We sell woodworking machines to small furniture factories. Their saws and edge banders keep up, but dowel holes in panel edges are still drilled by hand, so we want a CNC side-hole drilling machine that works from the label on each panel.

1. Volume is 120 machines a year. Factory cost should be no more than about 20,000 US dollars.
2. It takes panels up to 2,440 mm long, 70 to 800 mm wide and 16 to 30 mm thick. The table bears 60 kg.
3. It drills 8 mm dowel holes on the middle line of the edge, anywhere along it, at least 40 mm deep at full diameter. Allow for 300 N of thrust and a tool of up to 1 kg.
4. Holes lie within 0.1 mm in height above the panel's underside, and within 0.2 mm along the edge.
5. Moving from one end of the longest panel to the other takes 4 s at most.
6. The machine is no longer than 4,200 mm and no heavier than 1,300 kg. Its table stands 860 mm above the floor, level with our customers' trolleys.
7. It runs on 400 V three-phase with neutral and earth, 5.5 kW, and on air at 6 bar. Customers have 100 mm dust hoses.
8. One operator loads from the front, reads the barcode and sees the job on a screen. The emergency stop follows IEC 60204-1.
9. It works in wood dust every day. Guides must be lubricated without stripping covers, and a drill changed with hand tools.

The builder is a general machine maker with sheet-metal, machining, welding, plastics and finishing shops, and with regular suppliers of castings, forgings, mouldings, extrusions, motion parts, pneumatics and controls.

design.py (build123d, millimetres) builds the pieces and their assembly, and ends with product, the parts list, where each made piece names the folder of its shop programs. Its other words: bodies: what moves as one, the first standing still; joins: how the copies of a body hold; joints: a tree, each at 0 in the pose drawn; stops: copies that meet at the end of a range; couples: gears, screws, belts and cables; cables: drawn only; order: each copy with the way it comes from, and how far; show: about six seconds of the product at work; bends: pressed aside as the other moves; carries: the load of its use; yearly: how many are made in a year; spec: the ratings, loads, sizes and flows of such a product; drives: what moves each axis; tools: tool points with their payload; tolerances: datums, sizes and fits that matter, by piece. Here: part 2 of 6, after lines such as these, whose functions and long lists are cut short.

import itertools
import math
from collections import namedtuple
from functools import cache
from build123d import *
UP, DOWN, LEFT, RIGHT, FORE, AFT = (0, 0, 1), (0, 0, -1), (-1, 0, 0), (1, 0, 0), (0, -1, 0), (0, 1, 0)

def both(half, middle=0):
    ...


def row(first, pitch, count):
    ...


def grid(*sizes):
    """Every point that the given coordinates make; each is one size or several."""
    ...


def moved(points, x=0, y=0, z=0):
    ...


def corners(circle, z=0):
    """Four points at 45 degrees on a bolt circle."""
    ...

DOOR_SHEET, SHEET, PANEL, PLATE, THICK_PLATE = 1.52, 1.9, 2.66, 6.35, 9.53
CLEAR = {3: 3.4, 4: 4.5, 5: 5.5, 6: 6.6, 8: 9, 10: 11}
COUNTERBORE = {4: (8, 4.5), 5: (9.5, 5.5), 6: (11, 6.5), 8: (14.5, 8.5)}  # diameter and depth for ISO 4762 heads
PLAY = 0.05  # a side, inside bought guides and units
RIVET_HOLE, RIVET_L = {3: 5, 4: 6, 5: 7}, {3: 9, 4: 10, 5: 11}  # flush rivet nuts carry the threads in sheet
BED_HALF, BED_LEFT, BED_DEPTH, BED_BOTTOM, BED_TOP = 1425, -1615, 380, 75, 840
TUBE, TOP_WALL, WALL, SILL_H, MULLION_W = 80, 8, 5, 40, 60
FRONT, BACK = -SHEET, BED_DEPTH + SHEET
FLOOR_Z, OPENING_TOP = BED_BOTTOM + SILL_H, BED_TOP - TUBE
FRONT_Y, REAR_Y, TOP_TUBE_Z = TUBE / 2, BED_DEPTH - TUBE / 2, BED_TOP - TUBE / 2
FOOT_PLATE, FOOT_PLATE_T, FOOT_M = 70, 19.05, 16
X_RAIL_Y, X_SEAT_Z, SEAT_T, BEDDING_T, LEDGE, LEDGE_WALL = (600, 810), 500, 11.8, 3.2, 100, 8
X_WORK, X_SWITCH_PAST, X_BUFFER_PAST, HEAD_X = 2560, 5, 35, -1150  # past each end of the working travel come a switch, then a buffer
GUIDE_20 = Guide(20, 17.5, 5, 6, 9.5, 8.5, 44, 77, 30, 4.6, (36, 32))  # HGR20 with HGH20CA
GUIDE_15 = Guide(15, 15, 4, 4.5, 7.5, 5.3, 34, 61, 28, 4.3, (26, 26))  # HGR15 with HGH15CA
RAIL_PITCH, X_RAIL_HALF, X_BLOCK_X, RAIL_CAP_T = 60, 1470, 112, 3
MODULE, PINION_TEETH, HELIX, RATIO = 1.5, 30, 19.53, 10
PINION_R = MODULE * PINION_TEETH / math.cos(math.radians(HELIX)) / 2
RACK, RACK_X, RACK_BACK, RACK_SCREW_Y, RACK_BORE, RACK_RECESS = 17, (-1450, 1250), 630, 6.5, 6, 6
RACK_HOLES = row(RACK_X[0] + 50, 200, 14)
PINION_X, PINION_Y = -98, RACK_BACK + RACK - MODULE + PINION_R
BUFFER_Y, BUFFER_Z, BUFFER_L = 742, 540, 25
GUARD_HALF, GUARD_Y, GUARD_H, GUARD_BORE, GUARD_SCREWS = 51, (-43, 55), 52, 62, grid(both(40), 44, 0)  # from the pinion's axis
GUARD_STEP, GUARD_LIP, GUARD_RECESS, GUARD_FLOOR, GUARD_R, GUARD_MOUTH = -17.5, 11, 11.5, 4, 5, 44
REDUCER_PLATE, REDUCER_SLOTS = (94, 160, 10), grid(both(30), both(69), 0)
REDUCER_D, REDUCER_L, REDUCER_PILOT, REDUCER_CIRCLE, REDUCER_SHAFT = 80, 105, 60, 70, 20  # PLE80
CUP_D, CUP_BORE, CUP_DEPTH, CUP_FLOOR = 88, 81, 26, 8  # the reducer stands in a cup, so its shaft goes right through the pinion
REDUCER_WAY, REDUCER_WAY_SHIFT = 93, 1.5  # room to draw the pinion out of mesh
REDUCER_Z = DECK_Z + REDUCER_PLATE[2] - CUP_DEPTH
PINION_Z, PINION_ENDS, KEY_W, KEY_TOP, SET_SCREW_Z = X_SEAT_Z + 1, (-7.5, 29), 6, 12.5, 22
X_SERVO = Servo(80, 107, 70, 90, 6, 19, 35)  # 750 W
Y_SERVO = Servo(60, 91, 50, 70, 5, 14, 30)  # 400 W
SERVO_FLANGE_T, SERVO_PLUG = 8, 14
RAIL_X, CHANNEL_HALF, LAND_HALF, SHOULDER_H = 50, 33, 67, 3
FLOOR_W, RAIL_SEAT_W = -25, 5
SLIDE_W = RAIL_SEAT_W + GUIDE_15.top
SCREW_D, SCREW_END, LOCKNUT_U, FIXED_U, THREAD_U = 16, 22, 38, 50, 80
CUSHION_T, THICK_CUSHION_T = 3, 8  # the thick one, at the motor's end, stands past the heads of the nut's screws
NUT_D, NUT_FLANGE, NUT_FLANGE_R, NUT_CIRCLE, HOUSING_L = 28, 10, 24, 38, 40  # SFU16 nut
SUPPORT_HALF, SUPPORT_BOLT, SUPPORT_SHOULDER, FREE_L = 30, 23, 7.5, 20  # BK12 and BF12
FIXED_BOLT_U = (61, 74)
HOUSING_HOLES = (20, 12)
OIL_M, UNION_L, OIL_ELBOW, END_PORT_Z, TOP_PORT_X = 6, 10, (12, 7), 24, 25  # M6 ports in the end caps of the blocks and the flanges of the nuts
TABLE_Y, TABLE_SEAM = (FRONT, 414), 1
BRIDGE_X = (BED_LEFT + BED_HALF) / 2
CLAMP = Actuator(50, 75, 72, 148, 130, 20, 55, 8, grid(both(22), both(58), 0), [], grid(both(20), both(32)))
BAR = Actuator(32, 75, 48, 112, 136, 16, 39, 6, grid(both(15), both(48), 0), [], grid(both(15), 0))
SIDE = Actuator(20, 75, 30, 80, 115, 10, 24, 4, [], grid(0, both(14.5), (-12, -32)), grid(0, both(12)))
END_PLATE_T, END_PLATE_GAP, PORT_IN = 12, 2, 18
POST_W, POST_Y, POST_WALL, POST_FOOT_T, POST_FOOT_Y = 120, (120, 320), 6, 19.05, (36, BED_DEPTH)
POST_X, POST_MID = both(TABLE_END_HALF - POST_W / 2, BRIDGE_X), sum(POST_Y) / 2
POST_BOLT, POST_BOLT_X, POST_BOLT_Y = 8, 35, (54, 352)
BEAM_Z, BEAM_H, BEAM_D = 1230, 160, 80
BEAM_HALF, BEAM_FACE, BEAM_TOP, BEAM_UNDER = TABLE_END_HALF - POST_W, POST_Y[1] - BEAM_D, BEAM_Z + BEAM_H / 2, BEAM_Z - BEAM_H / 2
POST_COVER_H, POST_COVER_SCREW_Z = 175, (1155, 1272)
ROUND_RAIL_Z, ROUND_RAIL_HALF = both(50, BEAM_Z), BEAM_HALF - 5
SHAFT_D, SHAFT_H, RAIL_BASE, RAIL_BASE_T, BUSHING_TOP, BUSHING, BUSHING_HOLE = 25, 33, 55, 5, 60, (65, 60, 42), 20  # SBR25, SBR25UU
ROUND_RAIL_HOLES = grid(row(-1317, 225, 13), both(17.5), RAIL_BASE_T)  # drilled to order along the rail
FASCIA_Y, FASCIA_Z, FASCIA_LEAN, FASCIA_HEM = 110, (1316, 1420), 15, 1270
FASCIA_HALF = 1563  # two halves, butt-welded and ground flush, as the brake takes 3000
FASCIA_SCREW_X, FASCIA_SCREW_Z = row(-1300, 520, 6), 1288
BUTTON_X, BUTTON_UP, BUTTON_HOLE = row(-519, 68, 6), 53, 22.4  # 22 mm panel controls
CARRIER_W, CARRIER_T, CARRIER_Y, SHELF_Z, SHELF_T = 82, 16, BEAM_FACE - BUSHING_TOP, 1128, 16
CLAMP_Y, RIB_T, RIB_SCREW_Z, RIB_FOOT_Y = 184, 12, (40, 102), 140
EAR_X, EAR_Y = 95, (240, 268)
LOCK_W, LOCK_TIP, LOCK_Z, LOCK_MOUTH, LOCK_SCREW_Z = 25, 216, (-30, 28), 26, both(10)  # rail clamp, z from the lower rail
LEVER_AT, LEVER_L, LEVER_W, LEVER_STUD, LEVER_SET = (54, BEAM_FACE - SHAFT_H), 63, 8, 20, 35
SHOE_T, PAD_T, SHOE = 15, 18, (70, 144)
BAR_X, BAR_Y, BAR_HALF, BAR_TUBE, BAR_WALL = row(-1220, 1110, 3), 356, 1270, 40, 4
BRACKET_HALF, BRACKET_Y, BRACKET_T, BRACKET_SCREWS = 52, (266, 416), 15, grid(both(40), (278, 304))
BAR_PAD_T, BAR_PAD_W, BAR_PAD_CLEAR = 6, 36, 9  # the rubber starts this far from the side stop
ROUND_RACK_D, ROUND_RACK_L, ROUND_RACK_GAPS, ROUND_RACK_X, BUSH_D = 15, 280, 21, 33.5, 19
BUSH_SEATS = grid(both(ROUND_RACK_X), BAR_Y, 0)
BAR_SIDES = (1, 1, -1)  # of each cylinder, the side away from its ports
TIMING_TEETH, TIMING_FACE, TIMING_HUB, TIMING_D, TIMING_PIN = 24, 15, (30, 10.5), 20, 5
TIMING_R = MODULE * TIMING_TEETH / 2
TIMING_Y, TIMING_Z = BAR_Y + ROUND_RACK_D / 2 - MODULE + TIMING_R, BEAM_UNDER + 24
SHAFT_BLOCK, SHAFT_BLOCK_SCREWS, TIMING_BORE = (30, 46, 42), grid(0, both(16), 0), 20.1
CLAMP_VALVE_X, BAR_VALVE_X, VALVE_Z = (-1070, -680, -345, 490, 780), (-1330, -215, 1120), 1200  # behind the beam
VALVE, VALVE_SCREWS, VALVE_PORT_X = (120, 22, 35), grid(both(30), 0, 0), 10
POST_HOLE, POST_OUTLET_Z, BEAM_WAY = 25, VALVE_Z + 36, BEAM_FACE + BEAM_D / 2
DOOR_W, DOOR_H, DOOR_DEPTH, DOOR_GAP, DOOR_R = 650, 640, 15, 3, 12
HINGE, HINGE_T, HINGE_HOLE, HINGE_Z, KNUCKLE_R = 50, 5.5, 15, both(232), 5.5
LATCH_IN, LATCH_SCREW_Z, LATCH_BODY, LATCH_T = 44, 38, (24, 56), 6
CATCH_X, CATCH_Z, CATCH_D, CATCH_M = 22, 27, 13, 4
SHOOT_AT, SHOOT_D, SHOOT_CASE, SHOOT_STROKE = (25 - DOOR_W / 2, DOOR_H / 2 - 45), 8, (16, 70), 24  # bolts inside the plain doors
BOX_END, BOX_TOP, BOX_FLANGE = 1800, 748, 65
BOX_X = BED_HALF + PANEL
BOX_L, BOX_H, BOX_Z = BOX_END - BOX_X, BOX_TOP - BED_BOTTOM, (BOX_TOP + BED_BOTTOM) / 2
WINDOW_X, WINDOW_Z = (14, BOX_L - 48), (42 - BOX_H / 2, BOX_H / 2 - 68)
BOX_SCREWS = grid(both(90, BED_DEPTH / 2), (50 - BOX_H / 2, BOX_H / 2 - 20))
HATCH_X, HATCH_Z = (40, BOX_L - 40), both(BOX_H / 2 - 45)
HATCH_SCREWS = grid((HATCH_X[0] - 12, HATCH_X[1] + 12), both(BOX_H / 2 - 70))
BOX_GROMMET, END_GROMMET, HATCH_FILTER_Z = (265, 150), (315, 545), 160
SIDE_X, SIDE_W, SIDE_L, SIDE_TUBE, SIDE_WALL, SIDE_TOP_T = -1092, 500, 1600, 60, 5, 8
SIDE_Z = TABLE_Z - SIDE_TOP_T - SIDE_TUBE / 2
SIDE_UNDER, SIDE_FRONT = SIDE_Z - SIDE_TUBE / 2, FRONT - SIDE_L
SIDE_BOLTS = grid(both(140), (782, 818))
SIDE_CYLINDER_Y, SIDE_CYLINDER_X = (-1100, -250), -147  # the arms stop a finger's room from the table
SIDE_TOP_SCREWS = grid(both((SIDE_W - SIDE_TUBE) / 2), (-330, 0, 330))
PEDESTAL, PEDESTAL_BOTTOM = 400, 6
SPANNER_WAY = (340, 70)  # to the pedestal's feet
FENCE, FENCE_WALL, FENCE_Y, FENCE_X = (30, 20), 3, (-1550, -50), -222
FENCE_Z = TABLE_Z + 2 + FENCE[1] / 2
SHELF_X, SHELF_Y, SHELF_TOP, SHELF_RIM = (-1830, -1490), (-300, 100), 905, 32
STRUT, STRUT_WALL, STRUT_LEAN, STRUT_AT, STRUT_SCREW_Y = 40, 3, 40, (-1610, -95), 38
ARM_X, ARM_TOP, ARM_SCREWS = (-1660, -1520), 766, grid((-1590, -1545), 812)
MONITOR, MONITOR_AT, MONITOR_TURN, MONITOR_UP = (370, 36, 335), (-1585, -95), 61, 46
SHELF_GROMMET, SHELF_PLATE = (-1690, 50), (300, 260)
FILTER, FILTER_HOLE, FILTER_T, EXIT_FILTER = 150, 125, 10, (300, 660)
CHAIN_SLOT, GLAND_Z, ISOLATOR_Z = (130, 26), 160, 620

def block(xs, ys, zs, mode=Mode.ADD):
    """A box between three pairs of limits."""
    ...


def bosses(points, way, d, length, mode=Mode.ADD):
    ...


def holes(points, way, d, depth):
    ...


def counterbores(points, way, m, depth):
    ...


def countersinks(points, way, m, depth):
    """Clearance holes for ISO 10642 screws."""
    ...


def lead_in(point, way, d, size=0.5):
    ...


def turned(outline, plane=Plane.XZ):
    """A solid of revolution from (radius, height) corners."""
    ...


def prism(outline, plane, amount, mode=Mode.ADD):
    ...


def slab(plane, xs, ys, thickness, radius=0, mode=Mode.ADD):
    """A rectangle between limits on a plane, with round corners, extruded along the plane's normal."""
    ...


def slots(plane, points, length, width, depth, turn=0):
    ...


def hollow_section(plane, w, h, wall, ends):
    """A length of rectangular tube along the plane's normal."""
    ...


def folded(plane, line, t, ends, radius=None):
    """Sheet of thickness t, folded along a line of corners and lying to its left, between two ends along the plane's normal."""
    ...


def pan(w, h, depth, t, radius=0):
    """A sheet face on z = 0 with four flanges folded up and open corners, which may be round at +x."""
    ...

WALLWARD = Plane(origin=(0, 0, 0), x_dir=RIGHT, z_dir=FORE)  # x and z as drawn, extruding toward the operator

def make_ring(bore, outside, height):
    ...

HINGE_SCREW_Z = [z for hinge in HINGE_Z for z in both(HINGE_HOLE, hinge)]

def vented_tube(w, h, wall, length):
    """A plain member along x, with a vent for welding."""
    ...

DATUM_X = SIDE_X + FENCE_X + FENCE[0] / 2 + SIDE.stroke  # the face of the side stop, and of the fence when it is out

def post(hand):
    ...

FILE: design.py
def make_right_post():
    return post(1)


def make_post_foot():
    with BuildPart() as foot:
        slab(Plane.XY, both(POST_W / 2), POST_FOOT_Y, POST_FOOT_T, 10)
        holes([(0, POST_MID, 0)], UP, 80, POST_FOOT_T)
        countersinks(grid(both(POST_BOLT_X), POST_BOLT_Y, POST_FOOT_T), DOWN, POST_BOLT, POST_FOOT_T)
    return foot.part


def make_post_cover():
    with BuildPart() as cover:
        slab(WALLWARD, both(POST_W / 2), (-POST_COVER_H, 0), PANEL, 3)
        holes(grid(0, 0, [z - BEAM_TOP for z in POST_COVER_SCREW_Z]), FORE, CLEAR[5], PANEL)
    return cover.part


ROUND_RAILS = [Plane((BRIDGE_X, BEAM_FACE, z), x_dir=way, z_dir=FORE).location for z, way in zip(ROUND_RAIL_Z, (LEFT, RIGHT))]
BEAM_AT = Pos(BRIDGE_X, BEAM_WAY, BEAM_Z)


def seen_from(frame, places):
    """Points of the product in a piece's own coordinates."""
    return [(frame.inverse() * (p if isinstance(p, Location) else Pos(*p))).position for p in places]


def make_beam():
    with BuildPart() as beam:
        hollow_section(Plane.YZ, BEAM_D, BEAM_H, POST_WALL, both(BEAM_HALF))
        holes(seen_from(BEAM_AT, [rail * Pos(x, y) for rail in ROUND_RAILS for x, y, _ in ROUND_RAIL_HOLES]), AFT, 6, POST_WALL)
        holes(seen_from(BEAM_AT, [(bar + x, y, BEAM_UNDER) for bar in BAR_X for x, y in BRACKET_SCREWS]), UP, 6, POST_WALL)
        holes(grid(FASCIA_SCREW_X, BEAM_D / 2, FASCIA_SCREW_Z - BEAM_Z), FORE, 5, POST_WALL)
        holes(seen_from(BEAM_AT, [(valve + x, POST_Y[1], VALVE_Z) for valve in CLAMP_VALVE_X + BAR_VALVE_X for x, _, _ in VALVE_SCREWS]), FORE, 4, POST_WALL)
    return beam.part


def make_round_rail():
    with BuildPart() as rail:
        with BuildSketch(Plane.YZ.offset(-ROUND_RAIL_HALF)):
            half = [(RAIL_BASE / 2, 0), (RAIL_BASE / 2, RAIL_BASE_T), (11, RAIL_BASE_T), (4, 18), (4, SHAFT_H)]
            Polygon(*half, *[(-y, z) for y, z in half[::-1]], align=None)
            with Locations((0, SHAFT_H)):
                Circle(SHAFT_D / 2)
        extrude(amount=2 * ROUND_RAIL_HALF)
        holes(ROUND_RAIL_HOLES, DOWN, CLEAR[6], RAIL_BASE_T)
    return rail.part


BUSHING_TAPS = [(grid(both(BUSHING_HOLE), both(BUSHING_HOLE), BUSHING_TOP), DOWN, 6, 14)]


def make_bushing():
    length, width, height = BUSHING
    with BuildPart() as bushing:
        block(both(length / 2), both(width / 2), (BUSHING_TOP - height, BUSHING_TOP))
        holes([(-length / 2, 0, SHAFT_H)], RIGHT, SHAFT_D + 0.03, length)
        block(both(length / 2), both(6.5), (0, SHAFT_H), Mode.SUBTRACT)
        holes(*BUSHING_TAPS[0])
    return bushing.part


FASCIA_TOP_Y = FASCIA_Y + (FASCIA_Z[1] - FASCIA_Z[0]) * math.tan(math.radians(FASCIA_LEAN))
FASCIA_LINE = [(POST_Y[1] + SHEET, FASCIA_HEM), (POST_Y[1] + SHEET, FASCIA_Z[1]), (FASCIA_TOP_Y, FASCIA_Z[1]), (FASCIA_Y, FASCIA_Z[0]), (FASCIA_Y + 20, FASCIA_Z[0])]
BUTTONS = [Pos(x, FASCIA_Y, FASCIA_Z[0]) * Rot(90 - FASCIA_LEAN, 0, 0) * Pos(0, BUTTON_UP) for x in BUTTON_X]


def fascia_half(hand):
    with BuildPart() as fascia:
        folded(Plane.YZ, FASCIA_LINE, SHEET, sorted((0, hand * FASCIA_HALF)))
        holes(grid([x for x in FASCIA_SCREW_X if x * hand > 0], POST_Y[1], FASCIA_SCREW_Z), AFT, CLEAR[6], SHEET)
        if hand < 0:
            holes(seen_from(Pos(BRIDGE_X), BUTTONS), -Plane(BUTTONS[0]).z_dir, BUTTON_HOLE, SHEET)
    return fascia.part


def make_left_fascia():
    return fascia_half(-1)


def make_right_fascia():
    return fascia_half(1)


def make_fascia_cheek():
    with BuildPart() as cheek:
        with BuildSketch(Plane.YZ) as outline:
            Polygon((FASCIA_LINE[0][0], FASCIA_Z[0]), *FASCIA_LINE[1:4], align=None)
            fillet(outline.vertices(), 2 * SHEET)
        extrude(amount=SHEET)
    return cheek.part


BUTTON_L = 46


def make_button_body():
    with BuildPart() as body:
        turned([(0, -BUTTON_L), (10, -BUTTON_L), (10, -20), (11, -20), (11, 0), (14.5, 0), (14.5, 6), (13.5, 8), (12, 8), (12, 2), (0, 2)])
    return body.part


def make_button_cap(d):
    with BuildPart() as cap:
        if d > 24:
            turned([(0, 2), (12 - PLAY, 2), (12 - PLAY, 16), (d / 2, 16), (d / 2, 23), (0.35 * d, 27), (0, 29)])
        else:
            turned([(0, 2), (12 - PLAY, 2), (12 - PLAY, 9), (10, 10.5), (0, 10.5)])
    return cap.part


# Clamps: x from the clamp's middle, y as in the product, z from the top of the shelf

CARRIER_H, CARRIER_FACE = BEAM_TOP - SHELF_Z, CARRIER_Y - CARRIER_T
CARRIER_HOLES = grid(both(BUSHING_HOLE), CARRIER_FACE, [z - SHELF_Z for rail in ROUND_RAIL_Z for z in both(BUSHING_HOLE, rail)])
SHELF_BOLTS = [*grid(both(31), CARRIER_Y - CARRIER_T / 2, 0), (0, RIB_FOOT_Y, 0)]
LOCK_RAIL_Z = ROUND_RAIL_Z[0] - SHELF_Z
LOCK_SCREWS = grid(CARRIER_W / 2, CARRIER_Y - CARRIER_T / 2, [LOCK_RAIL_Z + z for z in LOCK_SCREW_Z])
READER_SCREWS = grid(CARRIER_W / 2, CARRIER_Y - CARRIER_T / 2, both(10, BEAM_Z - SHELF_Z))


def make_carrier_plate():
    with BuildPart() as plate:
        with BuildSketch(WALLWARD.offset(-CARRIER_Y)) as outline:
            Rectangle(CARRIER_W, CARRIER_H, align=(Align.CENTER, Align.MIN))
            chamfer(outline.vertices().group_by(Axis.Y)[-1], 8)
        extrude(amount=CARRIER_T)
        counterbores(CARRIER_HOLES, AFT, 6, CARRIER_T)
        counterbores(grid(0, CARRIER_Y, RIB_SCREW_Z), FORE, 5, CARRIER_T)
        holes(SHELF_BOLTS[:2], UP, 6, 16)
        holes(READER_SCREWS, LEFT, 4, 12)
        holes(LOCK_SCREWS, LEFT, 5, 14)
    return plate.part


def make_carrier_rib():
    toe = CLAMP_Y - CLAMP.wide / 2
    with BuildPart() as rib:
        prism([(toe, 0), (CARRIER_FACE, 0), (CARRIER_FACE, CARRIER_H - 4), (CARRIER_FACE - 10, CARRIER_H - 4), (toe, 12)], Plane.YZ.offset(-RIB_T / 2), RIB_T)
        holes(grid(0, CARRIER_FACE, RIB_SCREW_Z), FORE, 5, 14)
        holes(SHELF_BOLTS[2:], UP, 6, 16)
    return rib.part


def make_carrier_shelf():
    """Carries the cylinder; its ear keeps the next carrier off lever, elbows and reader."""
    half, toe = CARRIER_W / 2, CLAMP_Y - CLAMP.wide / 2
    with BuildPart() as shelf:
        with BuildSketch(Plane.XY.offset(-SHELF_T)) as outline:
            Polygon((-half, toe), (half, toe), (half, EAR_Y[0]), (EAR_X, EAR_Y[0]), (EAR_X, EAR_Y[1]), (-half, EAR_Y[1]), align=None)
            fillet(outline.vertices().sort_by_distance((half, EAR_Y[0]))[0], 10)
            fillet(outline.vertices().group_by(Axis.Y)[0], 3)
        extrude(amount=SHELF_T)
        counterbores([(x, y, -SHELF_T) for x, y, _ in SHELF_BOLTS], UP, 6, SHELF_T)
        holes([(x, CLAMP_Y + y, 0) for x, y, _ in CLAMP.rear], DOWN, CLEAR[CLAMP.screw], SHELF_T)
    return shelf.part


def make_rail_clamp():
    """The lever presses the lower rail's shaft against the upper jaw, so the bushings carry none of its force; the play of its screws sets that jaw."""
    low, high = (LOCK_RAIL_Z + z for z in LOCK_Z)
    mouth_z = LOCK_RAIL_Z + SHAFT_D / 2 + PLAY - LOCK_MOUTH / 2
    with BuildPart() as clamp:
        side = Plane.YZ.offset(CARRIER_W / 2)
        slab(side, (CARRIER_FACE, LOCK_TIP), (low, high), LOCK_W, 2)
        slots(side, [(LEVER_AT[1] + LOCK_MOUTH / 2, mouth_z)], 2 * LOCK_MOUTH, LOCK_MOUTH, LOCK_W)
        holes([(*LEVER_AT, low)], UP, 8, mouth_z - low)
        counterbores([(x + LOCK_W, y, z) for x, y, z in LOCK_SCREWS], LEFT, 5, LOCK_W)
    return clamp.part


def make_lock_lever():
    """Adjustable hand lever with an M8 stud, whose tip is on z = 0."""
    with BuildPart() as lever:
        turned([(0, 0), (3.4, 0), (4, -0.6), (4, -LEVER_STUD), (7, -LEVER_STUD), (9, -LEVER_STUD - 8), (9, -LEVER_STUD - 24), (0, -LEVER_STUD - 26)])
        prism([(0, -LEVER_STUD - 9), (0, -LEVER_STUD - 23), (-LEVER_L, -LEVER_STUD - 38), (-LEVER_L, -LEVER_STUD - 31)], Plane.YZ.offset(-LEVER_W / 2), LEVER_W)
    return lever.part


def make_clamp_shoe():
    with BuildPart() as shoe:
        slab(Plane.XY, both(SHOE[0] / 2), both(SHOE[1] / 2), -SHOE_T, 3)
        counterbores([(x, y, -SHOE_T) for x, y in CLAMP.tool], UP, CLAMP.screw, SHOE_T)
    return shoe.part


def make_clamp_pad():
    with BuildPart() as pad:
        slab(Plane.XY, both(SHOE[0] / 2), both(SHOE[1] / 2), -PAD_T, 3)
        slots(Plane.XY, grid(0, sorted({y for _, y in CLAMP.tool})), 54, 14, -PAD_T)  # the shoe's screws pass
    return pad.part


READER = (48, 46, 40)


def make_barcode_reader():
    """Fixed reader beside the first clamp; its window looks forward and down, on the label of the panel that comes in."""
    w, d, h = READER
    with BuildPart() as reader:
        slab(Plane.XY.offset(-h / 2), (0, w), (CARRIER_T / 2 - d, CARRIER_T / 2), h, 3)
        front = CARRIER_T / 2 - d
        prism([(front, -h / 2), (front + 16, -h / 2), (front, 16 - h / 2)], Plane.YZ.offset(8), w - 16, Mode.SUBTRACT)
        holes(grid(0, 0, both(10)), RIGHT, CLEAR[4], w)
        holes(grid(w, 0, both(10)), LEFT, 8, 6)
    return reader.part


CLIP_OUT = 11


def make_lead_clip():
    """Screwed on z = 0, with its eye beside the screw."""
    with BuildPart() as clip:
        slab(Plane.XY, (-5, CLIP_OUT + 3), both(5), 2, 2)
        bosses([(CLIP_OUT, -5, 4)], AFT, 7, 10)
        holes([(CLIP_OUT, -5, 4)], AFT, 4, 10)
        holes([(0, 0, 0)], UP, CLEAR[4], 2)
    return clip.part


def make_bar_bracket():
    with BuildPart() as bracket:
        slab(Plane.XY, both(BRACKET_HALF), BRACKET_Y, -BRACKET_T, 4)
        holes([(x, y, 0) for x, y in BRACKET_SCREWS], DOWN, CLEAR[6], BRACKET_T)
        counterbores([(x, BAR_Y + y, 0) for x, y, _ in BAR.rear], DOWN, BAR.screw, BRACKET_T)
        holes(BUSH_SEATS, DOWN, BUSH_D, BRACKET_T)  # a rack's bush goes in one of them
        holes(moved(SHAFT_BLOCK_SCREWS, y=TIMING_Y), DOWN, 5, BRACKET_T)
    return bracket.part


ROUND_RACKS_X = [bar + side * ROUND_RACK_X for bar, side in zip(BAR_X, BAR_SIDES)]
BAR_BOLTS = [bar - BAR_X[1] + x for bar in BAR_X for x, _ in BAR.tool] + [x - BAR_X[1] for x in ROUND_RACKS_X]
BAR_TOP = BEAM_UNDER - BRACKET_T - BAR.long - END_PLATE_GAP - END_PLATE_T


def make_pressure_bar():
    with BuildPart() as bar:
        hollow_section(Plane.YZ, BAR_TUBE, BAR_TUBE, BAR_WALL, both(BAR_HALF))
        holes(grid(BAR_BOLTS, 0, BAR_TUBE / 2), DOWN, CLEAR[BAR.screw], BAR_WALL)
        holes(grid(BAR_BOLTS, 0, -BAR_TUBE / 2), UP, 12.5, BAR_WALL)  # the screws' heads pass
    return bar.part


def make_bar_pad():
    with BuildPart() as pad:
        block((DATUM_X + BAR_PAD_CLEAR - BAR_X[1], BAR_HALF), both(BAR_PAD_W / 2), (-BAR_PAD_T, 0))
    return pad.part


def involute_teeth(count, radius, flank, backlash, first):
    """The corners of a gear's outline; the middle of a tooth lies at the first angle."""
    base = radius * math.cos(math.atan(flank))

    def half_angle(r):
        roll = math.acos(min(base / r, 1))
        return math.pi / 2 / count - backlash / 2 / radius + flank - math.atan(flank) - math.tan(roll) + roll

    radii = (radius - 1.25 * MODULE, radius - 0.3, radius + MODULE)
    tooth = [(r, -half_angle(r)) for r in radii] + [(r, half_angle(r)) for r in radii[::-1]]
    return [(r * math.cos(start + a), r * math.sin(start + a)) for start in row(math.radians(first), 2 * math.pi / count, count) for r, a in tooth]


SPUR_FLANK, SPUR_BACKLASH = math.tan(math.radians(20)), 0.08
ROUND_RACK_TAPS = [([(0, 0, 0)], UP, BAR.screw, 15)]
TIMING_PIN_X = (TIMING_FACE + TIMING_HUB[1]) / 2


def make_round_rack():
    """Stands on the bar with its teeth toward +y; they are cut where the pinion runs."""
    r, pitch = ROUND_RACK_D / 2, math.pi * MODULE
    top, floor = (pitch / 4 + SPUR_BACKLASH / 2 + SPUR_FLANK * h for h in (MODULE, -1.25 * MODULE))
    with BuildPart() as rack:
        bosses([(0, 0, 0)], UP, ROUND_RACK_D, ROUND_RACK_L)
        with BuildSketch(Plane.YZ) as gaps:
            with Locations(*grid(r, row(TIMING_Z - BAR_TOP - 2 * pitch, pitch, ROUND_RACK_GAPS))):
                Polygon((-2.25 * MODULE, -floor), (0, -top), (1, -top), (1, top), (0, top), (-2.25 * MODULE, floor), align=None)
        extrude(gaps.sketch, r, both=True, mode=Mode.SUBTRACT)
        holes(*ROUND_RACK_TAPS[0])
    return rack.part


def make_timing_pinion():
    """Along x, with its hub toward -x."""
    with BuildPart() as pinion:
        prism(involute_teeth(TIMING_TEETH, TIMING_R, SPUR_FLANK, SPUR_BACKLASH, 0), Plane.YZ.offset(-TIMING_FACE / 2), TIMING_FACE)
        bosses([(-TIMING_FACE / 2, 0, 0)], LEFT, *TIMING_HUB)
        holes([(TIMING_FACE / 2, 0, 0)], LEFT, TIMING_D, TIMING_FACE + TIMING_HUB[1])
        holes([(-TIMING_PIN_X, 0, -TIMING_HUB[0] / 2)], UP, TIMING_PIN, TIMING_HUB[0])
    return pinion.part


TIMING_PINS_X = [x - side * TIMING_PIN_X for x, side in zip(ROUND_RACKS_X, BAR_SIDES)]


def make_timing_shaft():
    """Bright bar; its three pin holes lie in line, so the pinions' teeth do."""
    ends = (BAR_X[0] - SHAFT_BLOCK[0] / 2 - 2, BAR_X[2] + SHAFT_BLOCK[0] / 2 + 2)
    with BuildPart() as shaft:
        bosses([(ends[0], 0, 0)], RIGHT, TIMING_D, ends[1] - ends[0])
        holes(grid(TIMING_PINS_X, 0, -TIMING_D / 2), UP, TIMING_PIN, TIMING_D)
    return shaft.part


def make_timing_pin():
    with BuildPart() as pin:
        bosses([(0, 0, 0)], UP, TIMING_PIN, TIMING_HUB[0])
        chamfer(pin.edges().filter_by(GeomType.CIRCLE), 0.5)
    return pin.part


def make_shaft_block():
    w, length, h = SHAFT_BLOCK
    with BuildPart() as bearing:
        block(both(w / 2), both(length / 2), (0, h))
        holes([(-w / 2, 0, TIMING_Z - BEAM_UNDER)], RIGHT, TIMING_BORE, w)
        lead_in((w / 2, 0, TIMING_Z - BEAM_UNDER), LEFT, TIMING_BORE)
        holes(SHAFT_BLOCK_SCREWS, UP, CLEAR[5], h)
    return bearing.part


# Doors: the face on z = 0, flanges toward +z, the hinged edge at +x

DOOR_HINGE_HOLES = grid(DOOR_W / 2 + DOOR_GAP / 2 - HINGE_HOLE, HINGE_SCREW_Z, 0)
LATCH_X = LATCH_IN - DOOR_W / 2


def door(latch):
    with BuildPart() as leaf:
        pan(DOOR_W, DOOR_H, DOOR_DEPTH, DOOR_SHEET, DOOR_R)
        holes(DOOR_HINGE_HOLES, UP, CLEAR[5], DOOR_SHEET)
        if latch:
            slab(Plane.XY, both(LATCH_BODY[0] / 2 + 0.3, LATCH_X), both(LATCH_BODY[1] / 2 + 0.3), DOOR_SHEET, 2, Mode.SUBTRACT)
            holes(grid(LATCH_X, both(LATCH_SCREW_Z), 0), UP, CLEAR[4], DOOR_SHEET)
    return leaf.part


def make_plain_door():
    return door(False)


def make_latch_door():
    return door(True)


def make_hinge_strip():
    with BuildPart() as strip:
        block(both(8), both(HINGE_Z[1] + 35), (0, WALL))
        holes(grid(0, HINGE_SCREW_Z, 0), UP, 5, WALL)
    return strip.part


def make_hinge_leaf(moving):
    """The pin lies along y, a knuckle's radius in front of the door's face; the door's leaf is toward -x."""
    side, third = -1 if moving else 1, HINGE / 6
    with BuildPart() as leaf:
        slab(Plane.XY, sorted((0, side * HINGE / 2)), both(HINGE / 2), -HINGE_T, 2)
        holes([(0, -HINGE / 2, -KNUCKLE_R)], AFT, 2 * KNUCKLE_R + 0.6, HINGE)
        for y0, y1 in [both(third - 0.1)] if moving else [(-HINGE / 2, -third), (third, HINGE / 2)]:
            bosses([(0, y0, -KNUCKLE_R)], AFT, 2 * KNUCKLE_R - 0.4, y1 - y0)
            block((0, side * 8), (y0, y1), (-HINGE_T, -0.2))
        if moving:
            holes([(0, -HINGE / 2, -KNUCKLE_R)], AFT, 5 + 2 * PLAY, HINGE)
        else:
            bosses([(0, -third, -KNUCKLE_R)], AFT, 5, 2 * third)
        countersinks(grid(side * HINGE_HOLE, both(HINGE_HOLE), -HINGE_T), UP, 5, HINGE_T)
    return leaf.part


LATCH_TAPS = [(grid(0, both(LATCH_SCREW_Z), 0), DOWN, 4, LATCH_T - 0.5)]
LATCH_DEEP = DOOR_DEPTH + 0.7
CAM_Z, CAM_T, CAM_SQUARE = LATCH_DEEP + 0.3, 3, 7
BARREL_TAPS = [([(0, 0, CAM_Z + CAM_T)], DOWN, 5, 13)]


def make_latch_case():
    with BuildPart() as case:
        slab(Plane.XY, both(16), both(48), -LATCH_T, 5)
        slab(Plane.XY, both(LATCH_BODY[0] / 2), both(LATCH_BODY[1] / 2), LATCH_DEEP, 2)
        holes([(0, 0, -LATCH_T)], UP, 14 + 2 * PLAY, LATCH_T + LATCH_DEEP)
        prism([(-1.5, -1.5), (10.5, -1.5), (10.5, 10.5), (-1.5, 10.5)], Plane.XY.offset(5), 5, Mode.SUBTRACT)  # a quarter turn for the barrel's lug
        holes(*LATCH_TAPS[0])
    return case.part


def make_latch_barrel():
    with BuildPart() as barrel:
        slab(Plane.XY.offset(-LATCH_T - 0.1), both(10), (-12, 38), -4, 4)
        bosses([(0, 0, -LATCH_T - 0.1)], UP, 14, LATCH_T + 0.1 + CAM_Z)
        block((0, 10), both(1.5), (5.1, 9.9))
        block(both(CAM_SQUARE / 2), both(CAM_SQUARE / 2), (CAM_Z, CAM_Z + CAM_T - 0.2))
        block(both(4), both(1), (-LATCH_T - 5, 3), Mode.SUBTRACT)
        holes(*BARREL_TAPS[0])
    return barrel.part


def make_latch_cam():
    with BuildPart() as cam:
        slab(Plane.XY.offset(CAM_Z), (-LATCH_IN - 18, 10), both(10), CAM_T, 6)
        block(both(CAM_SQUARE / 2 + PLAY), both(CAM_SQUARE / 2 + PLAY), (CAM_Z, CAM_Z + CAM_T), Mode.SUBTRACT)
    return cam.part


def make_key():
    with BuildPart() as key:
        block(both(4 - PLAY), both(1 - PLAY), (-LATCH_T - 10, 3))
        bosses([(0, PLAY - 1, -LATCH_T - 20)], AFT, 25, 2 - 2 * PLAY)
        holes([(0, -1, -LATCH_T - 26)], AFT, 5, 2)
    return key.part


SHOOT_Z, SHOOT_KNOB = DOOR_DEPTH + PLATE + 1 + SHOOT_D / 2 - DOOR_SHEET, -20


def make_bolt_case():
    """Stands on the inside of the door, with its front on y = 0."""
    w, length = SHOOT_CASE
    with BuildPart() as case:
        block(both(w / 2), (-length, 0), (0, SHOOT_Z + 7))
        block(both(w / 2), (8 - length, -8), (3, SHOOT_Z - 7), Mode.SUBTRACT)
        holes([(0, 0, SHOOT_Z)], FORE, SHOOT_D + 2 * PLAY, length)
        block(both(3.1), (SHOOT_KNOB - SHOOT_STROKE - 3, SHOOT_KNOB + 3), (SHOOT_Z, SHOOT_Z + 7), Mode.SUBTRACT)
    return case.part


def make_shoot_bolt():
    """Drawn back; it shoots behind the door stop."""
    with BuildPart() as bolt:
        bosses([(0, 1, SHOOT_Z)], FORE, SHOOT_D, SHOOT_CASE[1])
        block(both(3), both(3, SHOOT_KNOB - SHOOT_STROKE), (SHOOT_Z, SHOOT_Z + 18))
    return bolt.part


def make_door_stop():
    with BuildPart() as stop:
        slab(Plane.XY, both(40), (0, 42), PLATE)
        holes(grid(both(CATCH_X), CATCH_Z, 0), UP, CATCH_M, PLATE)
    return stop.part


def make_door_magnet():
    with BuildPart() as magnet:
        bosses([(0, 0, 0)], DOWN, CATCH_D, DOOR_DEPTH - DOOR_SHEET)
        bosses([(0, 0, 0)], UP, CATCH_M, PLATE)
    return magnet.part


# End boxes: x from the cabinet's end outward, z from the box's middle

def box_shell(grommet):
    h = BOX_H / 2
    with BuildPart() as shell:
        folded(WALLWARD, [(0, BOX_FLANGE - h), (0, -h), (BOX_L, -h), (BOX_L, h), (0, h), (0, h - BOX_FLANGE)], SHEET, both(BED_DEPTH / 2))
        holes([(0, y - BED_DEPTH / 2, z) for y, z in BOX_SCREWS], RIGHT, CLEAR[6], SHEET)
        if grommet:
            holes([(BOX_GROMMET[0], BED_DEPTH / 2 - BOX_GROMMET[1], h)], DOWN, 30, SHEET)
            holes([(-POST_X[0] - BOX_X, BED_DEPTH / 2 - POST_MID, h)], DOWN, 30, SHEET)
        else:
            holes([(BOX_L, 0, GLAND_Z - BOX_Z)], LEFT, 25.4, SHEET)
            holes([(BOX_L, 0, ISOLATOR_Z - BOX_Z)], LEFT, BUTTON_HOLE, SHEET)
            holes([(BOX_L, END_GROMMET[0] - BED_DEPTH / 2, END_GROMMET[1] - BOX_Z)], LEFT, 30, SHEET)
            holes([(BOX_L, y - BED_DEPTH / 2, z - BOX_Z) for name in OUTER_UNITS for y, z in unit_screws(name)], LEFT, RIVET_HOLE[5], SHEET)
    return shell.part


def make_left_box_shell():
    return box_shell(True)


def make_right_box_shell():
    return box_shell(False)


def make_box_front():
    with BuildPart() as frame:
        slab(WALLWARD.offset(-SHEET / 2), (0, BOX_L), both(BOX_H / 2), SHEET, 2 * SHEET)
        slab(WALLWARD.offset(-SHEET / 2), WINDOW_X, WINDOW_Z, SHEET, 3, Mode.SUBTRACT)
    return frame.part


def make_box_panel():
    with BuildPart() as panel:
        slab(WALLWARD.offset(-SHEET / 2), (WINDOW_X[0] - 8, WINDOW_X[1] + 15), (WINDOW_Z[0] - 15, WINDOW_Z[1] + 15), SHEET, 3)
    return panel.part


def make_box_back():
    with BuildPart() as frame:
        slab(WALLWARD.offset(-SHEET / 2), (0, BOX_L), both(BOX_H / 2), SHEET, 2 * SHEET)
        slab(WALLWARD.offset(-SHEET / 2), HATCH_X, HATCH_Z, SHEET, 6, Mode.SUBTRACT)
        holes([(x, -SHEET / 2, z) for x, z in HATCH_SCREWS], AFT, RIVET_HOLE[4], SHEET)
    return frame.part


def make_box_hatch():
    plane = WALLWARD.offset(-SHEET / 2)
    with BuildPart() as hatch:
        slab(plane, (HATCH_X[0] - 24, HATCH_X[1] + 24), both(HATCH_Z[1] + 20), SHEET, 6)
        holes([(x, -SHEET / 2, z) for x, z in HATCH_SCREWS], AFT, CLEAR[4], SHEET)
        slab(plane, both(FILTER_HOLE / 2, BOX_L / 2), both(FILTER_HOLE / 2, HATCH_FILTER_Z), SHEET, 2, Mode.SUBTRACT)
    return hatch.part


# Side table: x from its middle

SIDE_TUBE_Y = (SIDE_FRONT + PLATE, FRONT - THICK_PLATE)
SIDE_TOP_Y = both(SIDE_L / 4, FRONT - SIDE_L / 2)
SIDE_CROSS_Y = (SIDE_TUBE_Y[0] + SIDE_TUBE / 2, FRONT - SIDE_L / 2)
SIDE_CROSS_HALF = SIDE_W / 2 - SIDE_TUBE

def make_side_tube():
    with BuildPart() as tube:
        hollow_section(Plane.YZ, SIDE_TUBE, SIDE_TUBE, SIDE_WALL, SIDE_TUBE_Y)
        holes(grid(sorted({top + y for top in SIDE_TOP_Y for _, y in SIDE_TOP_SCREWS}), 0, SIDE_TUBE / 2), DOWN, 5, SIDE_WALL)
    return tube.part


def make_side_cross_tube():
    return vented_tube(SIDE_TUBE, SIDE_TUBE, SIDE_WALL, 2 * SIDE_CROSS_HALF)


def make_positioner_tube():
    with BuildPart() as tube:
        hollow_section(Plane.YZ, SIDE_TUBE, SIDE_TUBE, SIDE_WALL, both(SIDE_CROSS_HALF))
        holes([(SIDE_CYLINDER_X + z, y, -SIDE_TUBE / 2) for _, y, z in SIDE.side], UP, SIDE.screw, SIDE_WALL)
    return tube.part


def make_side_flange():
    with BuildPart() as flange:
        slab(WALLWARD, both(SIDE_W / 2), (OPENING_TOP + 6, SIDE_Z + SIDE_TUBE / 2), THICK_PLATE, 5)
        holes([(x, 0, z) for x, z in SIDE_BOLTS], FORE, 10, THICK_PLATE)
        holes([(0, 0, TOP_TUBE_Z)], FORE, 26, THICK_PLATE)
    return flange.part


def make_side_nose():
    with BuildPart() as nose:
        slab(WALLWARD, both(SIDE_W / 2), both(SIDE_TUBE / 2), PLATE, 3)
    return nose.part


def make_side_top():
    with BuildPart() as top:
        slab(Plane.XY, both(SIDE_W / 2), both(SIDE_L / 4 - TABLE_SEAM / 2), SIDE_TOP_T)
        countersinks([(x, y, SIDE_TOP_T) for x, y in SIDE_TOP_SCREWS], DOWN, 5, SIDE_TOP_T)
    return top.part


def pedestal_walls(spanner_way):
    """Two of the pedestal's four walls."""
    half = PEDESTAL / 2
    with BuildPart() as walls:
        folded(Plane.XY, [(-half, half - PANEL), (-half, -half), (half, -half)], PANEL, (PEDESTAL_BOTTOM, SIDE_UNDER))
        if spanner_way:
            slab(WALLWARD.offset(half), both(SPANNER_WAY[0] / 2), (-SPANNER_WAY[1], SPANNER_WAY[1]), -PANEL, 10, Mode.SUBTRACT)
    return walls.part


def make_pedestal_front():
    return pedestal_walls(False)


def make_pedestal_back():
    return pedestal_walls(True)


def make_pedestal_tube():
    with BuildPart() as tube:
        hollow_section(Plane.YZ, TUBE, SILL_H, WALL, both(PEDESTAL / 2 - PANEL))
        holes(grid(both(PEDESTAL / 2 - 60), 0, -SILL_H / 2), UP, FOOT_M + 2, WALL)
    return tube.part


FENCE_ARM_X = SIDE_CYLINDER_X - SIDE.long - END_PLATE_GAP - END_PLATE_T - SIDE.stroke
SIDE_CYLINDER_Z, FENCE_SCREW_Y = SIDE_UNDER - SIDE.thick / 2, 20


def make_fence():
    with BuildPart() as fence:
        hollow_section(Plane.YZ, *FENCE, FENCE_WALL, FENCE_Y)
        holes(grid([y for arm in SIDE_CYLINDER_Y for y in both(FENCE_SCREW_Y, arm)], 0, FENCE[1] / 2), DOWN, RIVET_HOLE[5], FENCE_WALL)
    return fence.part


def make_fence_arm():
    top = FENCE_Z + FENCE[1] / 2
    with BuildPart() as arm:
        folded(WALLWARD, [(FENCE_ARM_X, SIDE_CYLINDER_Z - 13), (FENCE_ARM_X, top), (FENCE_X + 12, top)], PLATE, both(32), 8)
        holes([(FENCE_ARM_X, y, SIDE_CYLINDER_Z) for _, y in SIDE.tool], LEFT, CLEAR[SIDE.screw], PLATE)
        holes(grid(FENCE_X, both(FENCE_SCREW_Y), top), UP, CLEAR[6], PLATE)
    return arm.part


# Monitor and its shelf

STRUT_Z = (ARM_TOP + PLATE, SHELF_TOP - SHEET - PLATE)
STRUT_L = (STRUT_Z[1] - STRUT_Z[0]) / math.cos(math.radians(STRUT_LEAN))
SHELF_MID = (sum(SHELF_X) / 2, sum(SHELF_Y) / 2)


def make_shelf_bracket():
    with BuildPart() as bracket:
        folded(Plane.YZ, [(-40, ARM_TOP - PLATE), (0, ARM_TOP - PLATE), (0, BED_TOP - 12)], PLATE, (BED_LEFT + 3, ARM_X[1]), 8)
        slab(Plane.XY.offset(ARM_TOP), ARM_X, (-155, -40), -PLATE)
        holes([(x, 0, z) for x, z in ARM_SCREWS], FORE, CLEAR[8], PLATE)
        countersinks(grid(STRUT_AT[0], both(STRUT_SCREW_Y, STRUT_AT[1]), ARM_TOP - PLATE), UP, 6, PLATE)
    return bracket.part


def make_strut_foot():
    with BuildPart() as foot:
        slab(Plane.XY, both(36), both(STRUT_SCREW_Y + 14), PLATE, 5)
        holes(grid(0, both(STRUT_SCREW_Y), 0), UP, 6, PLATE)
        holes([(0, 0, 0)], UP, 10, PLATE)
    return foot.part


def make_strut():
    lean = math.radians(STRUT_LEAN)
    with BuildPart() as strut:
        hollow_section(Plane.XY, STRUT, STRUT, STRUT_WALL, (-STRUT, STRUT_L + STRUT))
        split(bisect_by=Plane((0, 0, 0), z_dir=(math.sin(lean), 0, math.cos(lean))))
        split(bisect_by=Plane((0, 0, STRUT_L), z_dir=(math.sin(lean), 0, math.cos(lean))), keep=Keep.BOTTOM)
    return strut.part


def make_shelf_plate():
    """Spreads a leaning hand's load from the shelf's sheet to the strut."""
    with BuildPart() as plate:
        slab(Plane.XY, both(SHELF_PLATE[0] / 2), both(SHELF_PLATE[1] / 2), PLATE, 20)
    return plate.part


def make_monitor_shelf():
    with BuildPart() as shelf:
        pan(SHELF_X[1] - SHELF_X[0], SHELF_Y[1] - SHELF_Y[0], SHELF_RIM, SHEET)
        holes([(SHELF_GROMMET[0] - SHELF_MID[0], SHELF_MID[1] - SHELF_GROMMET[1], 0)], UP, 30, SHEET)
    return shelf.part


BEZEL, MONITOR_BASE_T = 14, 12


def make_monitor():
    """The screen's face is on y = 0, the shelf on z = 0."""
    w, d, h = MONITOR
    with BuildPart() as case:
        slab(WALLWARD, both(w / 2), (MONITOR_UP, MONITOR_UP + h), -d / 2, 6)
        slab(WALLWARD, both(w / 2 - 45), (MONITOR_UP + 30, MONITOR_UP + h - 45), -d, 20)
        slab(WALLWARD, both(w / 2 - BEZEL), (MONITOR_UP + BEZEL + 8, MONITOR_UP + h - BEZEL), -3, mode=Mode.SUBTRACT)
        slab(Plane.XY.offset(MONITOR_BASE_T), both(35), (d - 4, d + 22), 190, 6)
        slots(WALLWARD.offset(-1), [(0, MONITOR_UP + (BEZEL + 8) / 2)], 70, 10, 1)  # keypad
        bosses(grid(row(-26, 13, 5), 1, MONITOR_UP + (BEZEL + 8) / 2), FORE, 7, 2)
    return case.part


def make_screen():
    w, _, h = MONITOR
    with BuildPart() as screen:
        slab(WALLWARD.offset(-1), both(w / 2 - BEZEL), (MONITOR_UP + BEZEL + 8, MONITOR_UP + h - BEZEL), -2)
    return screen.part


def make_monitor_base():
    with BuildPart() as base:
        slab(Plane.XY, both(105), (-50, 105), MONITOR_BASE_T, 40)
        chamfer(base.edges().group_by(Axis.Z)[-1], 4)
    return base.part


# Profile rail guides: along x, the seat on z = 0

def rail_outline(guide, play=0):
    w, h = guide.width / 2 + play, guide.height
    half = [(w, 0), (w, 0.36 * h + play / 2), (w - 2, 0.36 * h + 2 + play / 2), (w - 2, 0.78 * h - 2 - play / 2), (w, 0.78 * h - play / 2), (w, h - 1 + play / 2), (w - 1 - play / 2, h + play)]
    return [*half, *[(-y, z) for y, z in half[::-1]]]


def make_rail(guide, ends, screws):
    with BuildPart() as rail:
        prism(rail_outline(guide), Plane.YZ.offset(ends[0]), ends[1] - ends[0])
        holes(grid(screws, 0, guide.height), DOWN, guide.bore, guide.height)
        holes(grid(screws, 0, guide.height), DOWN, guide.recess_d, guide.recess)
    return rail.part


def make_rail_cap():
    with BuildPart() as cap:
        bosses([(0, 0, 0)], DOWN, GUIDE_20.recess_d, RAIL_CAP_T)
    return cap.part


def block_taps(guide):
    return [(grid(both(guide.holes[0] / 2), both(guide.holes[1] / 2), guide.top), DOWN, guide.screw, guide.screw + 2)]


END_PORT_TAPS = [([(GUIDE_20.block_l / 2, 0, END_PORT_Z)], LEFT, OIL_M, 6)]


def make_guide_block(guide):
    with BuildPart() as runner:
        block(both(guide.block_l / 2 - 11), both(guide.block_w / 2), (guide.under, guide.top))
        block(both(guide.block_l / 2), both(guide.block_w / 2 - 0.5), (guide.under, guide.top - 1.5))  # end caps with their seals
        prism(rail_outline(guide, PLAY), Plane.YZ.offset(-guide.block_l / 2), guide.block_l, Mode.SUBTRACT)
        holes(*block_taps(guide)[0])
        if guide is GUIDE_20:
            holes(*END_PORT_TAPS[0])
        else:  # an oil port on top of each end cap, with an O-ring that seals against the slide
            bosses(grid(both(TOP_PORT_X), 0, guide.top), DOWN, 8, 1.5)
            holes(grid(both(TOP_PORT_X), 0, guide.top), DOWN, 3, 6)
    return runner.part


# X drive

TOOTH_PITCH, BACKLASH = 2 * math.pi * PINION_R / PINION_TEETH, 0.05
FLANK = math.tan(math.radians(20)) / math.cos(math.radians(HELIX))


def make_rack():
    """Its back is on y = 0 and its ends follow the helix; a gap between two teeth lies under the pinion."""
    root, lean, under = RACK - 2.25 * MODULE, RACK * math.tan(math.radians(HELIX)), HEAD_X + PINION_X
    top, floor = (TOOTH_PITCH / 4 + BACKLASH / 2 + FLANK * h for h in (MODULE, -1.25 * MODULE))
    gaps = [under + TOOTH_PITCH * k for k in range(int((RACK_X[0] - under) / TOOTH_PITCH) + 1, int((RACK_X[1] - under) / TOOTH_PITCH))]
    flanks = [p for x in gaps for p in ((x - top, RACK), (x - floor, root), (x + floor, root), (x + top, RACK))]
    outline = Face(Wire.make_polygon([(RACK_X[0], 0), (RACK_X[0], RACK), *flanks, (RACK_X[1], RACK), (RACK_X[1], 0)]))
    with BuildPart() as rack:
        add(Solid.extrude(outline, (lean, 0, RACK)), clean=False)
        with Locations(*grid(RACK_HOLES, RACK_SCREW_Y, RACK)):
            CounterBoreHole(RACK_BORE / 2, COUNTERBORE[5][0] / 2, RACK_RECESS, RACK)
    return rack.part


PINION_TAPS = [([(18, 0, SET_SCREW_Z)], LEFT, 5, 18 - KEY_TOP)]


def make_pinion():
    """Its teeth stand on z = 0, between two hubs."""
    twist, (low, high) = math.degrees(math.tan(math.radians(HELIX)) / PINION_R), PINION_ENDS  # the twist is for each mm of face
    with BuildPart() as pinion:
        with BuildSketch(mode=Mode.PRIVATE) as teeth:
            Polygon(*involute_teeth(PINION_TEETH, PINION_R, FLANK, BACKLASH, twist * (PINION_Z - X_SEAT_Z) - 90), align=None)
        add(Solid.extrude_linear_with_rotation(teeth.sketch.face(), (0, 0, 0), (0, 0, RACK), twist * RACK))
        bosses([(0, 0, RACK)], UP, 36, high - RACK)
        bosses([(0, 0, 0)], DOWN, 32, -low)
        holes([(0, 0, low)], UP, REDUCER_SHAFT, high - low)
        block((0, KEY_TOP + 0.3), both(KEY_W / 2), PINION_ENDS, Mode.SUBTRACT)
        holes(*PINION_TAPS[0])
    return pinion.part


REDUCER_TAPS = [(corners(REDUCER_CIRCLE), UP, 6, 14), (corners(X_SERVO.circle, REDUCER_L), DOWN, X_SERVO.screw, 14)]
OUTPUT_TAPS = [([(0, 0, -40)], UP, 6, 16)]  # centre thread, DIN 332
REDUCER_SPLIT = 55  # where the output's carrier meets the sun shaft


def make_reducer_case():
    with BuildPart() as case:
        turned([(0, -3), (REDUCER_PILOT / 2 - 0.02, -3), (REDUCER_PILOT / 2 - 0.02, 0), (REDUCER_D / 2, 0), (REDUCER_D / 2, REDUCER_L - 32), (0, REDUCER_L - 32)])
        slab(Plane.XY.offset(REDUCER_L), both(X_SERVO.flange / 2), both(X_SERVO.flange / 2), -32, 5)
        holes([(0, 0, -3)], UP, 25 + 2 * PLAY, 13)
        holes([(0, 0, 10)], UP, 52 + 2 * PLAY, REDUCER_SPLIT - 10)
        holes([(0, 0, REDUCER_SPLIT)], UP, 34 + 2 * PLAY, REDUCER_L - REDUCER_SPLIT)
        holes([(0, 0, REDUCER_SPLIT + 2)], UP, 42 + 2 * PLAY, 10)
        holes([(0, 0, REDUCER_L)], DOWN, X_SERVO.pilot, 4)
        for taps in REDUCER_TAPS:
            holes(*taps)
    return case.part


def make_reducer_output():
    collar = PINION_Z + PINION_ENDS[1] - REDUCER_Z
    with BuildPart() as shaft:
        turned([(0, -40), (REDUCER_SHAFT / 2 - 0.5, -40), (REDUCER_SHAFT / 2, -39.5), (REDUCER_SHAFT / 2, collar), (12.5, collar), (12.5, 10 + PLAY), (26, 10 + PLAY), (26, REDUCER_SPLIT - PLAY), (0, REDUCER_SPLIT - PLAY)])
        block((0, KEY_TOP), both(KEY_W / 2), (-38, collar - 2))  # its parallel key, DIN 6885
        holes(*OUTPUT_TAPS[0])
    return shaft.part


def make_reducer_input():
    low = REDUCER_SPLIT + 2 + PLAY
    with BuildPart() as sleeve:
        turned([(0, REDUCER_SPLIT + 0.5), (17, REDUCER_SPLIT + 0.5), (17, low), (21, low), (21, low + 9.9), (17, low + 9.9), (17, REDUCER_L - 8), (0, REDUCER_L - 8)])
        holes([(0, 0, REDUCER_L)], DOWN, X_SERVO.shaft, X_SERVO.shaft_l + 1)
    return sleeve.part


def make_reducer_plate():
    """Lies on the deck, and its cup hangs through the carriage. Its slots set the pinion's mesh."""
    w, length, t = REDUCER_PLATE
    seat = t - CUP_DEPTH
    with BuildPart() as plate:
        slab(Plane.XY, both(w / 2), both(length / 2), t, 6)
        bosses([(0, 0, 0)], DOWN, CUP_D, CUP_FLOOR - seat)
        holes([(0, 0, t)], DOWN, CUP_BORE, CUP_DEPTH)
        holes([(0, 0, seat)], DOWN, REDUCER_PILOT, CUP_FLOOR)
        lead_in((0, 0, seat), DOWN, REDUCER_PILOT)
        holes(corners(REDUCER_CIRCLE, seat), DOWN, CLEAR[6], CUP_FLOOR)
        slots(Plane.XY, [(x, y) for x, y, _ in REDUCER_SLOTS], 11, 7, t, 90)
    return plate.part


def make_pinion_guard():
    """Hangs under the carriage and shuts the pinion in; the rack passes through its step."""
    with BuildPart() as guard:
        slab(Plane.XY, both(GUARD_HALF), GUARD_Y, -GUARD_H, GUARD_R)
        holes([(0, REDUCER_WAY_SHIFT, 0)], DOWN, REDUCER_WAY, GUARD_RECESS)  # for the cup and its screws
        block(both(GUARD_MOUTH / 2), (GUARD_Y[0], GUARD_STEP), (-GUARD_LIP, 0), Mode.SUBTRACT)  # the recess is open to the front, between two blunt horns
        holes([(0, 0, 0)], DOWN, GUARD_BORE, GUARD_H - GUARD_FLOOR)
        block(both(GUARD_HALF), (GUARD_Y[0], GUARD_STEP), (-GUARD_H, -GUARD_LIP), Mode.SUBTRACT)
        counterbores([(x, y, -GUARD_H) for x, y, _ in GUARD_SCREWS], UP, 5, GUARD_H)
    return guard.part


def make_x_buffer():
    with BuildPart() as buffer:
        turned([(0, -THICK_PLATE), (4, -THICK_PLATE), (4, 0), (12.5, 0), (12.5, BUFFER_L - 4), (9, BUFFER_L), (0, BUFFER_L)])
    return buffer.part


def make_proximity_switch(d, length):
    """Threaded barrel; the sensing face is on z = 0."""
    with BuildPart() as switch:
        bosses([(0, 0, 0)], DOWN, d, length)
    return switch.part


# Servo motors: the flange on z = 0, the shaft toward +z, plugs toward +x

def servo_plugs(servo):
    """Where the power and the encoder lead leave."""
    return [(servo.flange / 2 + SERVO_PLUG, 0, z) for z in (-30, 14 - servo.length)]


def make_servo_case(servo):
    half, inset = servo.flange / 2, servo.circle / math.sqrt(8) - 6.5
    with BuildPart() as case:
        slab(Plane.XY, both(half), both(half), -servo.length + 26, 4)
        slab(Plane.XY.offset(26 - servo.length), both(half - 2), both(half - 2), -26, 8)  # encoder cover
        for x, y in grid((-1, 1), (-1, 1)):
            block((x * inset, x * half), (y * inset, y * half), (-servo.length, -SERVO_FLANGE_T), Mode.SUBTRACT)
        bosses([(0, 0, 0)], UP, servo.pilot - 0.03, 3)
        for x, _, z in servo_plugs(servo):
            block((half - 3, x), both(9), both(9, z))
        holes(corners(servo.circle), DOWN, CLEAR[servo.screw], SERVO_FLANGE_T)
        holes([(0, 0, 3)], DOWN, servo.shaft + 2 * PLAY, 15)
        holes([(0, 0, -12)], DOWN, half + 2 * PLAY, servo.length - 40)
    return case.part


def make_servo_rotor(servo):
    r, core, end = servo.shaft / 2, servo.flange / 4, 28 + PLAY - servo.length
    with BuildPart() as rotor:
        turned([(0, end), (core, end), (core, -12 - PLAY), (r, -12 - PLAY), (r, servo.shaft_l - 0.5), (r - 0.5, servo.shaft_l), (0, servo.shaft_l)])
    return rotor.part


# Ball screw axes

def free_u(feed):
    """Where the thread ends and the free support begins."""
    return THREAD_U + THICK_CUSHION_T + feed.nut_l + feed.travel + CUSHION_T


def housing_holes(feed, w):
    return grid(both(HOUSING_HOLES[0]), w, both(HOUSING_HOLES[1], feed.nut_u + NUT_FLANGE + HOUSING_L / 2))


def block_holes(feed, w):
    half = GUIDE_15.holes[0] / 2
    return grid([x for rail in both(RAIL_X) for x in both(half, rail)], w, [u for runner in feed.blocks_u for u in both(half, runner)])


def block_ports(feed, w):
    """Of each block, the oil port that is nearer the slide's middle."""
    return grid(both(RAIL_X), w, (feed.blocks_u[0] + TOP_PORT_X, feed.blocks_u[1] - TOP_PORT_X))


def nut_port(feed, w):
    return [(0, w, feed.nut_u + NUT_FLANGE / 2)]


def support_holes(feed, w):
    return grid(both(SUPPORT_BOLT), w, (*FIXED_BOLT_U, free_u(feed) + FREE_L / 2))


def make_ball_screw(feed):
    """Ends turned for BK12 and BF12 supports; the ball track is left plain"""
    end = free_u(feed)
    with BuildPart() as screw:
        turned([(0, SCREW_END), (4.5, SCREW_END), (5, SCREW_END + 0.5), (5, LOCKNUT_U - 1), (6, LOCKNUT_U - 1), (6, THREAD_U), (SCREW_D / 2, THREAD_U), (SCREW_D / 2, end), (7, end), (7, end + 2), (5, end + 2),
                (5, end + 10), (4.8, end + 10), (4.8, end + 11.1), (5, end + 11.1), (5, end + 12.5), (4.5, end + 13), (0, end + 13)])
    return screw.part


NUT_TAPS = [([(0, NUT_FLANGE_R, NUT_FLANGE / 2)], FORE, OIL_M, 7)]


def make_ball_nut(feed):
    """The oil port in its flange looks at the slide."""
    with BuildPart() as nut:
        bosses([(0, 0, 0)], UP, 2 * NUT_FLANGE_R, NUT_FLANGE)
        block(both(20), both(NUT_FLANGE_R), (0, NUT_FLANGE), Mode.INTERSECT)
        bosses([(0, 0, 0)], UP, NUT_D - 0.03, feed.nut_l)
        holes([(0, 0, 0)], UP, SCREW_D + 2 * PLAY, feed.nut_l)
        holes(corners(NUT_CIRCLE), UP, CLEAR[5], NUT_FLANGE)
        holes(*NUT_TAPS[0])
    return nut.part


def make_nut_housing():
    with BuildPart() as housing:
        slab(Plane.XY, both(26), (-20, SLIDE_W), HOUSING_L, 2)
        holes([(0, 0, 0)], UP, NUT_D, HOUSING_L)
        lead_in((0, 0, 0), UP, NUT_D)
        holes(corners(NUT_CIRCLE), UP, 5, 14)
        holes(grid(both(HOUSING_HOLES[0]), SLIDE_W, both(HOUSING_HOLES[1], HOUSING_L / 2)), FORE, 5, 14)
    return housing.part


def support_block(ends, bolts):
    block(both(SUPPORT_HALF), (FLOOR_W, SUPPORT_SHOULDER), ends)
    block(both(17.5), (0, 18), ends)
    holes(grid(both(SUPPORT_BOLT), FLOOR_W, bolts), AFT, CLEAR[6], SUPPORT_SHOULDER - FLOOR_W)


def make_fixed_support():
    """BK12 housing and lid, with the outer rings of its two angular contact bearings."""
    with BuildPart() as support:
        support_block((FIXED_U + 5, THREAD_U), FIXED_BOLT_U)
        block(both(17), both(17), (FIXED_U, FIXED_U + 5))
        holes([(0, 0, FIXED_U)], UP, 18 + 2 * PLAY, THREAD_U - FIXED_U)
        holes([(0, 0, FIXED_U + 7)], UP, 22 + 2 * PLAY, 16)
    return support.part


def make_fixed_bearing():
    """Inner rings and spacers of the BK12."""
    a, b = FIXED_U + 7 + PLAY, FIXED_U + 23 - PLAY
    with BuildPart() as rings:
        turned([(6, FIXED_U - 0.5), (9, FIXED_U - 0.5), (9, a), (11, a), (11, b), (9, b), (9, THREAD_U), (6, THREAD_U)])
    return rings.part


def make_free_support():
    with BuildPart() as support:
        support_block((0, FREE_L), FREE_L / 2)
        holes([(0, 0, 0)], UP, 26.02, 10)  # the 6000 bearing floats in it as the screw warms
        holes([(0, 0, 0)], UP, 22, FREE_L)
    return support.part


def make_circlip():
    """DIN 471 for a 10 mm shaft."""
    with BuildPart() as clip:
        add(make_ring(9.6, 13.4, 1))
        block((0, 7), both(1), (0, 1), Mode.SUBTRACT)
    return clip.part


def make_cushion(t):
    """Rubber ring on a support's face, where the nut ends its travel."""
    with BuildPart() as cushion:
        with BuildSketch():
            Circle(14.5)
            Circle(9.25, mode=Mode.SUBTRACT)
        extrude(amount=t)
    return cushion.part


def make_coupling():
    with BuildPart() as coupling:
        a, b = 2, LOCKNUT_U - 1.5
        turned([(Y_SERVO.shaft / 2, a), (15, a), (15, 14), (13, 14), (13, 25), (15, 25), (15, b), (5, b), (5, 20), (Y_SERVO.shaft / 2, 20)])
    return coupling.part
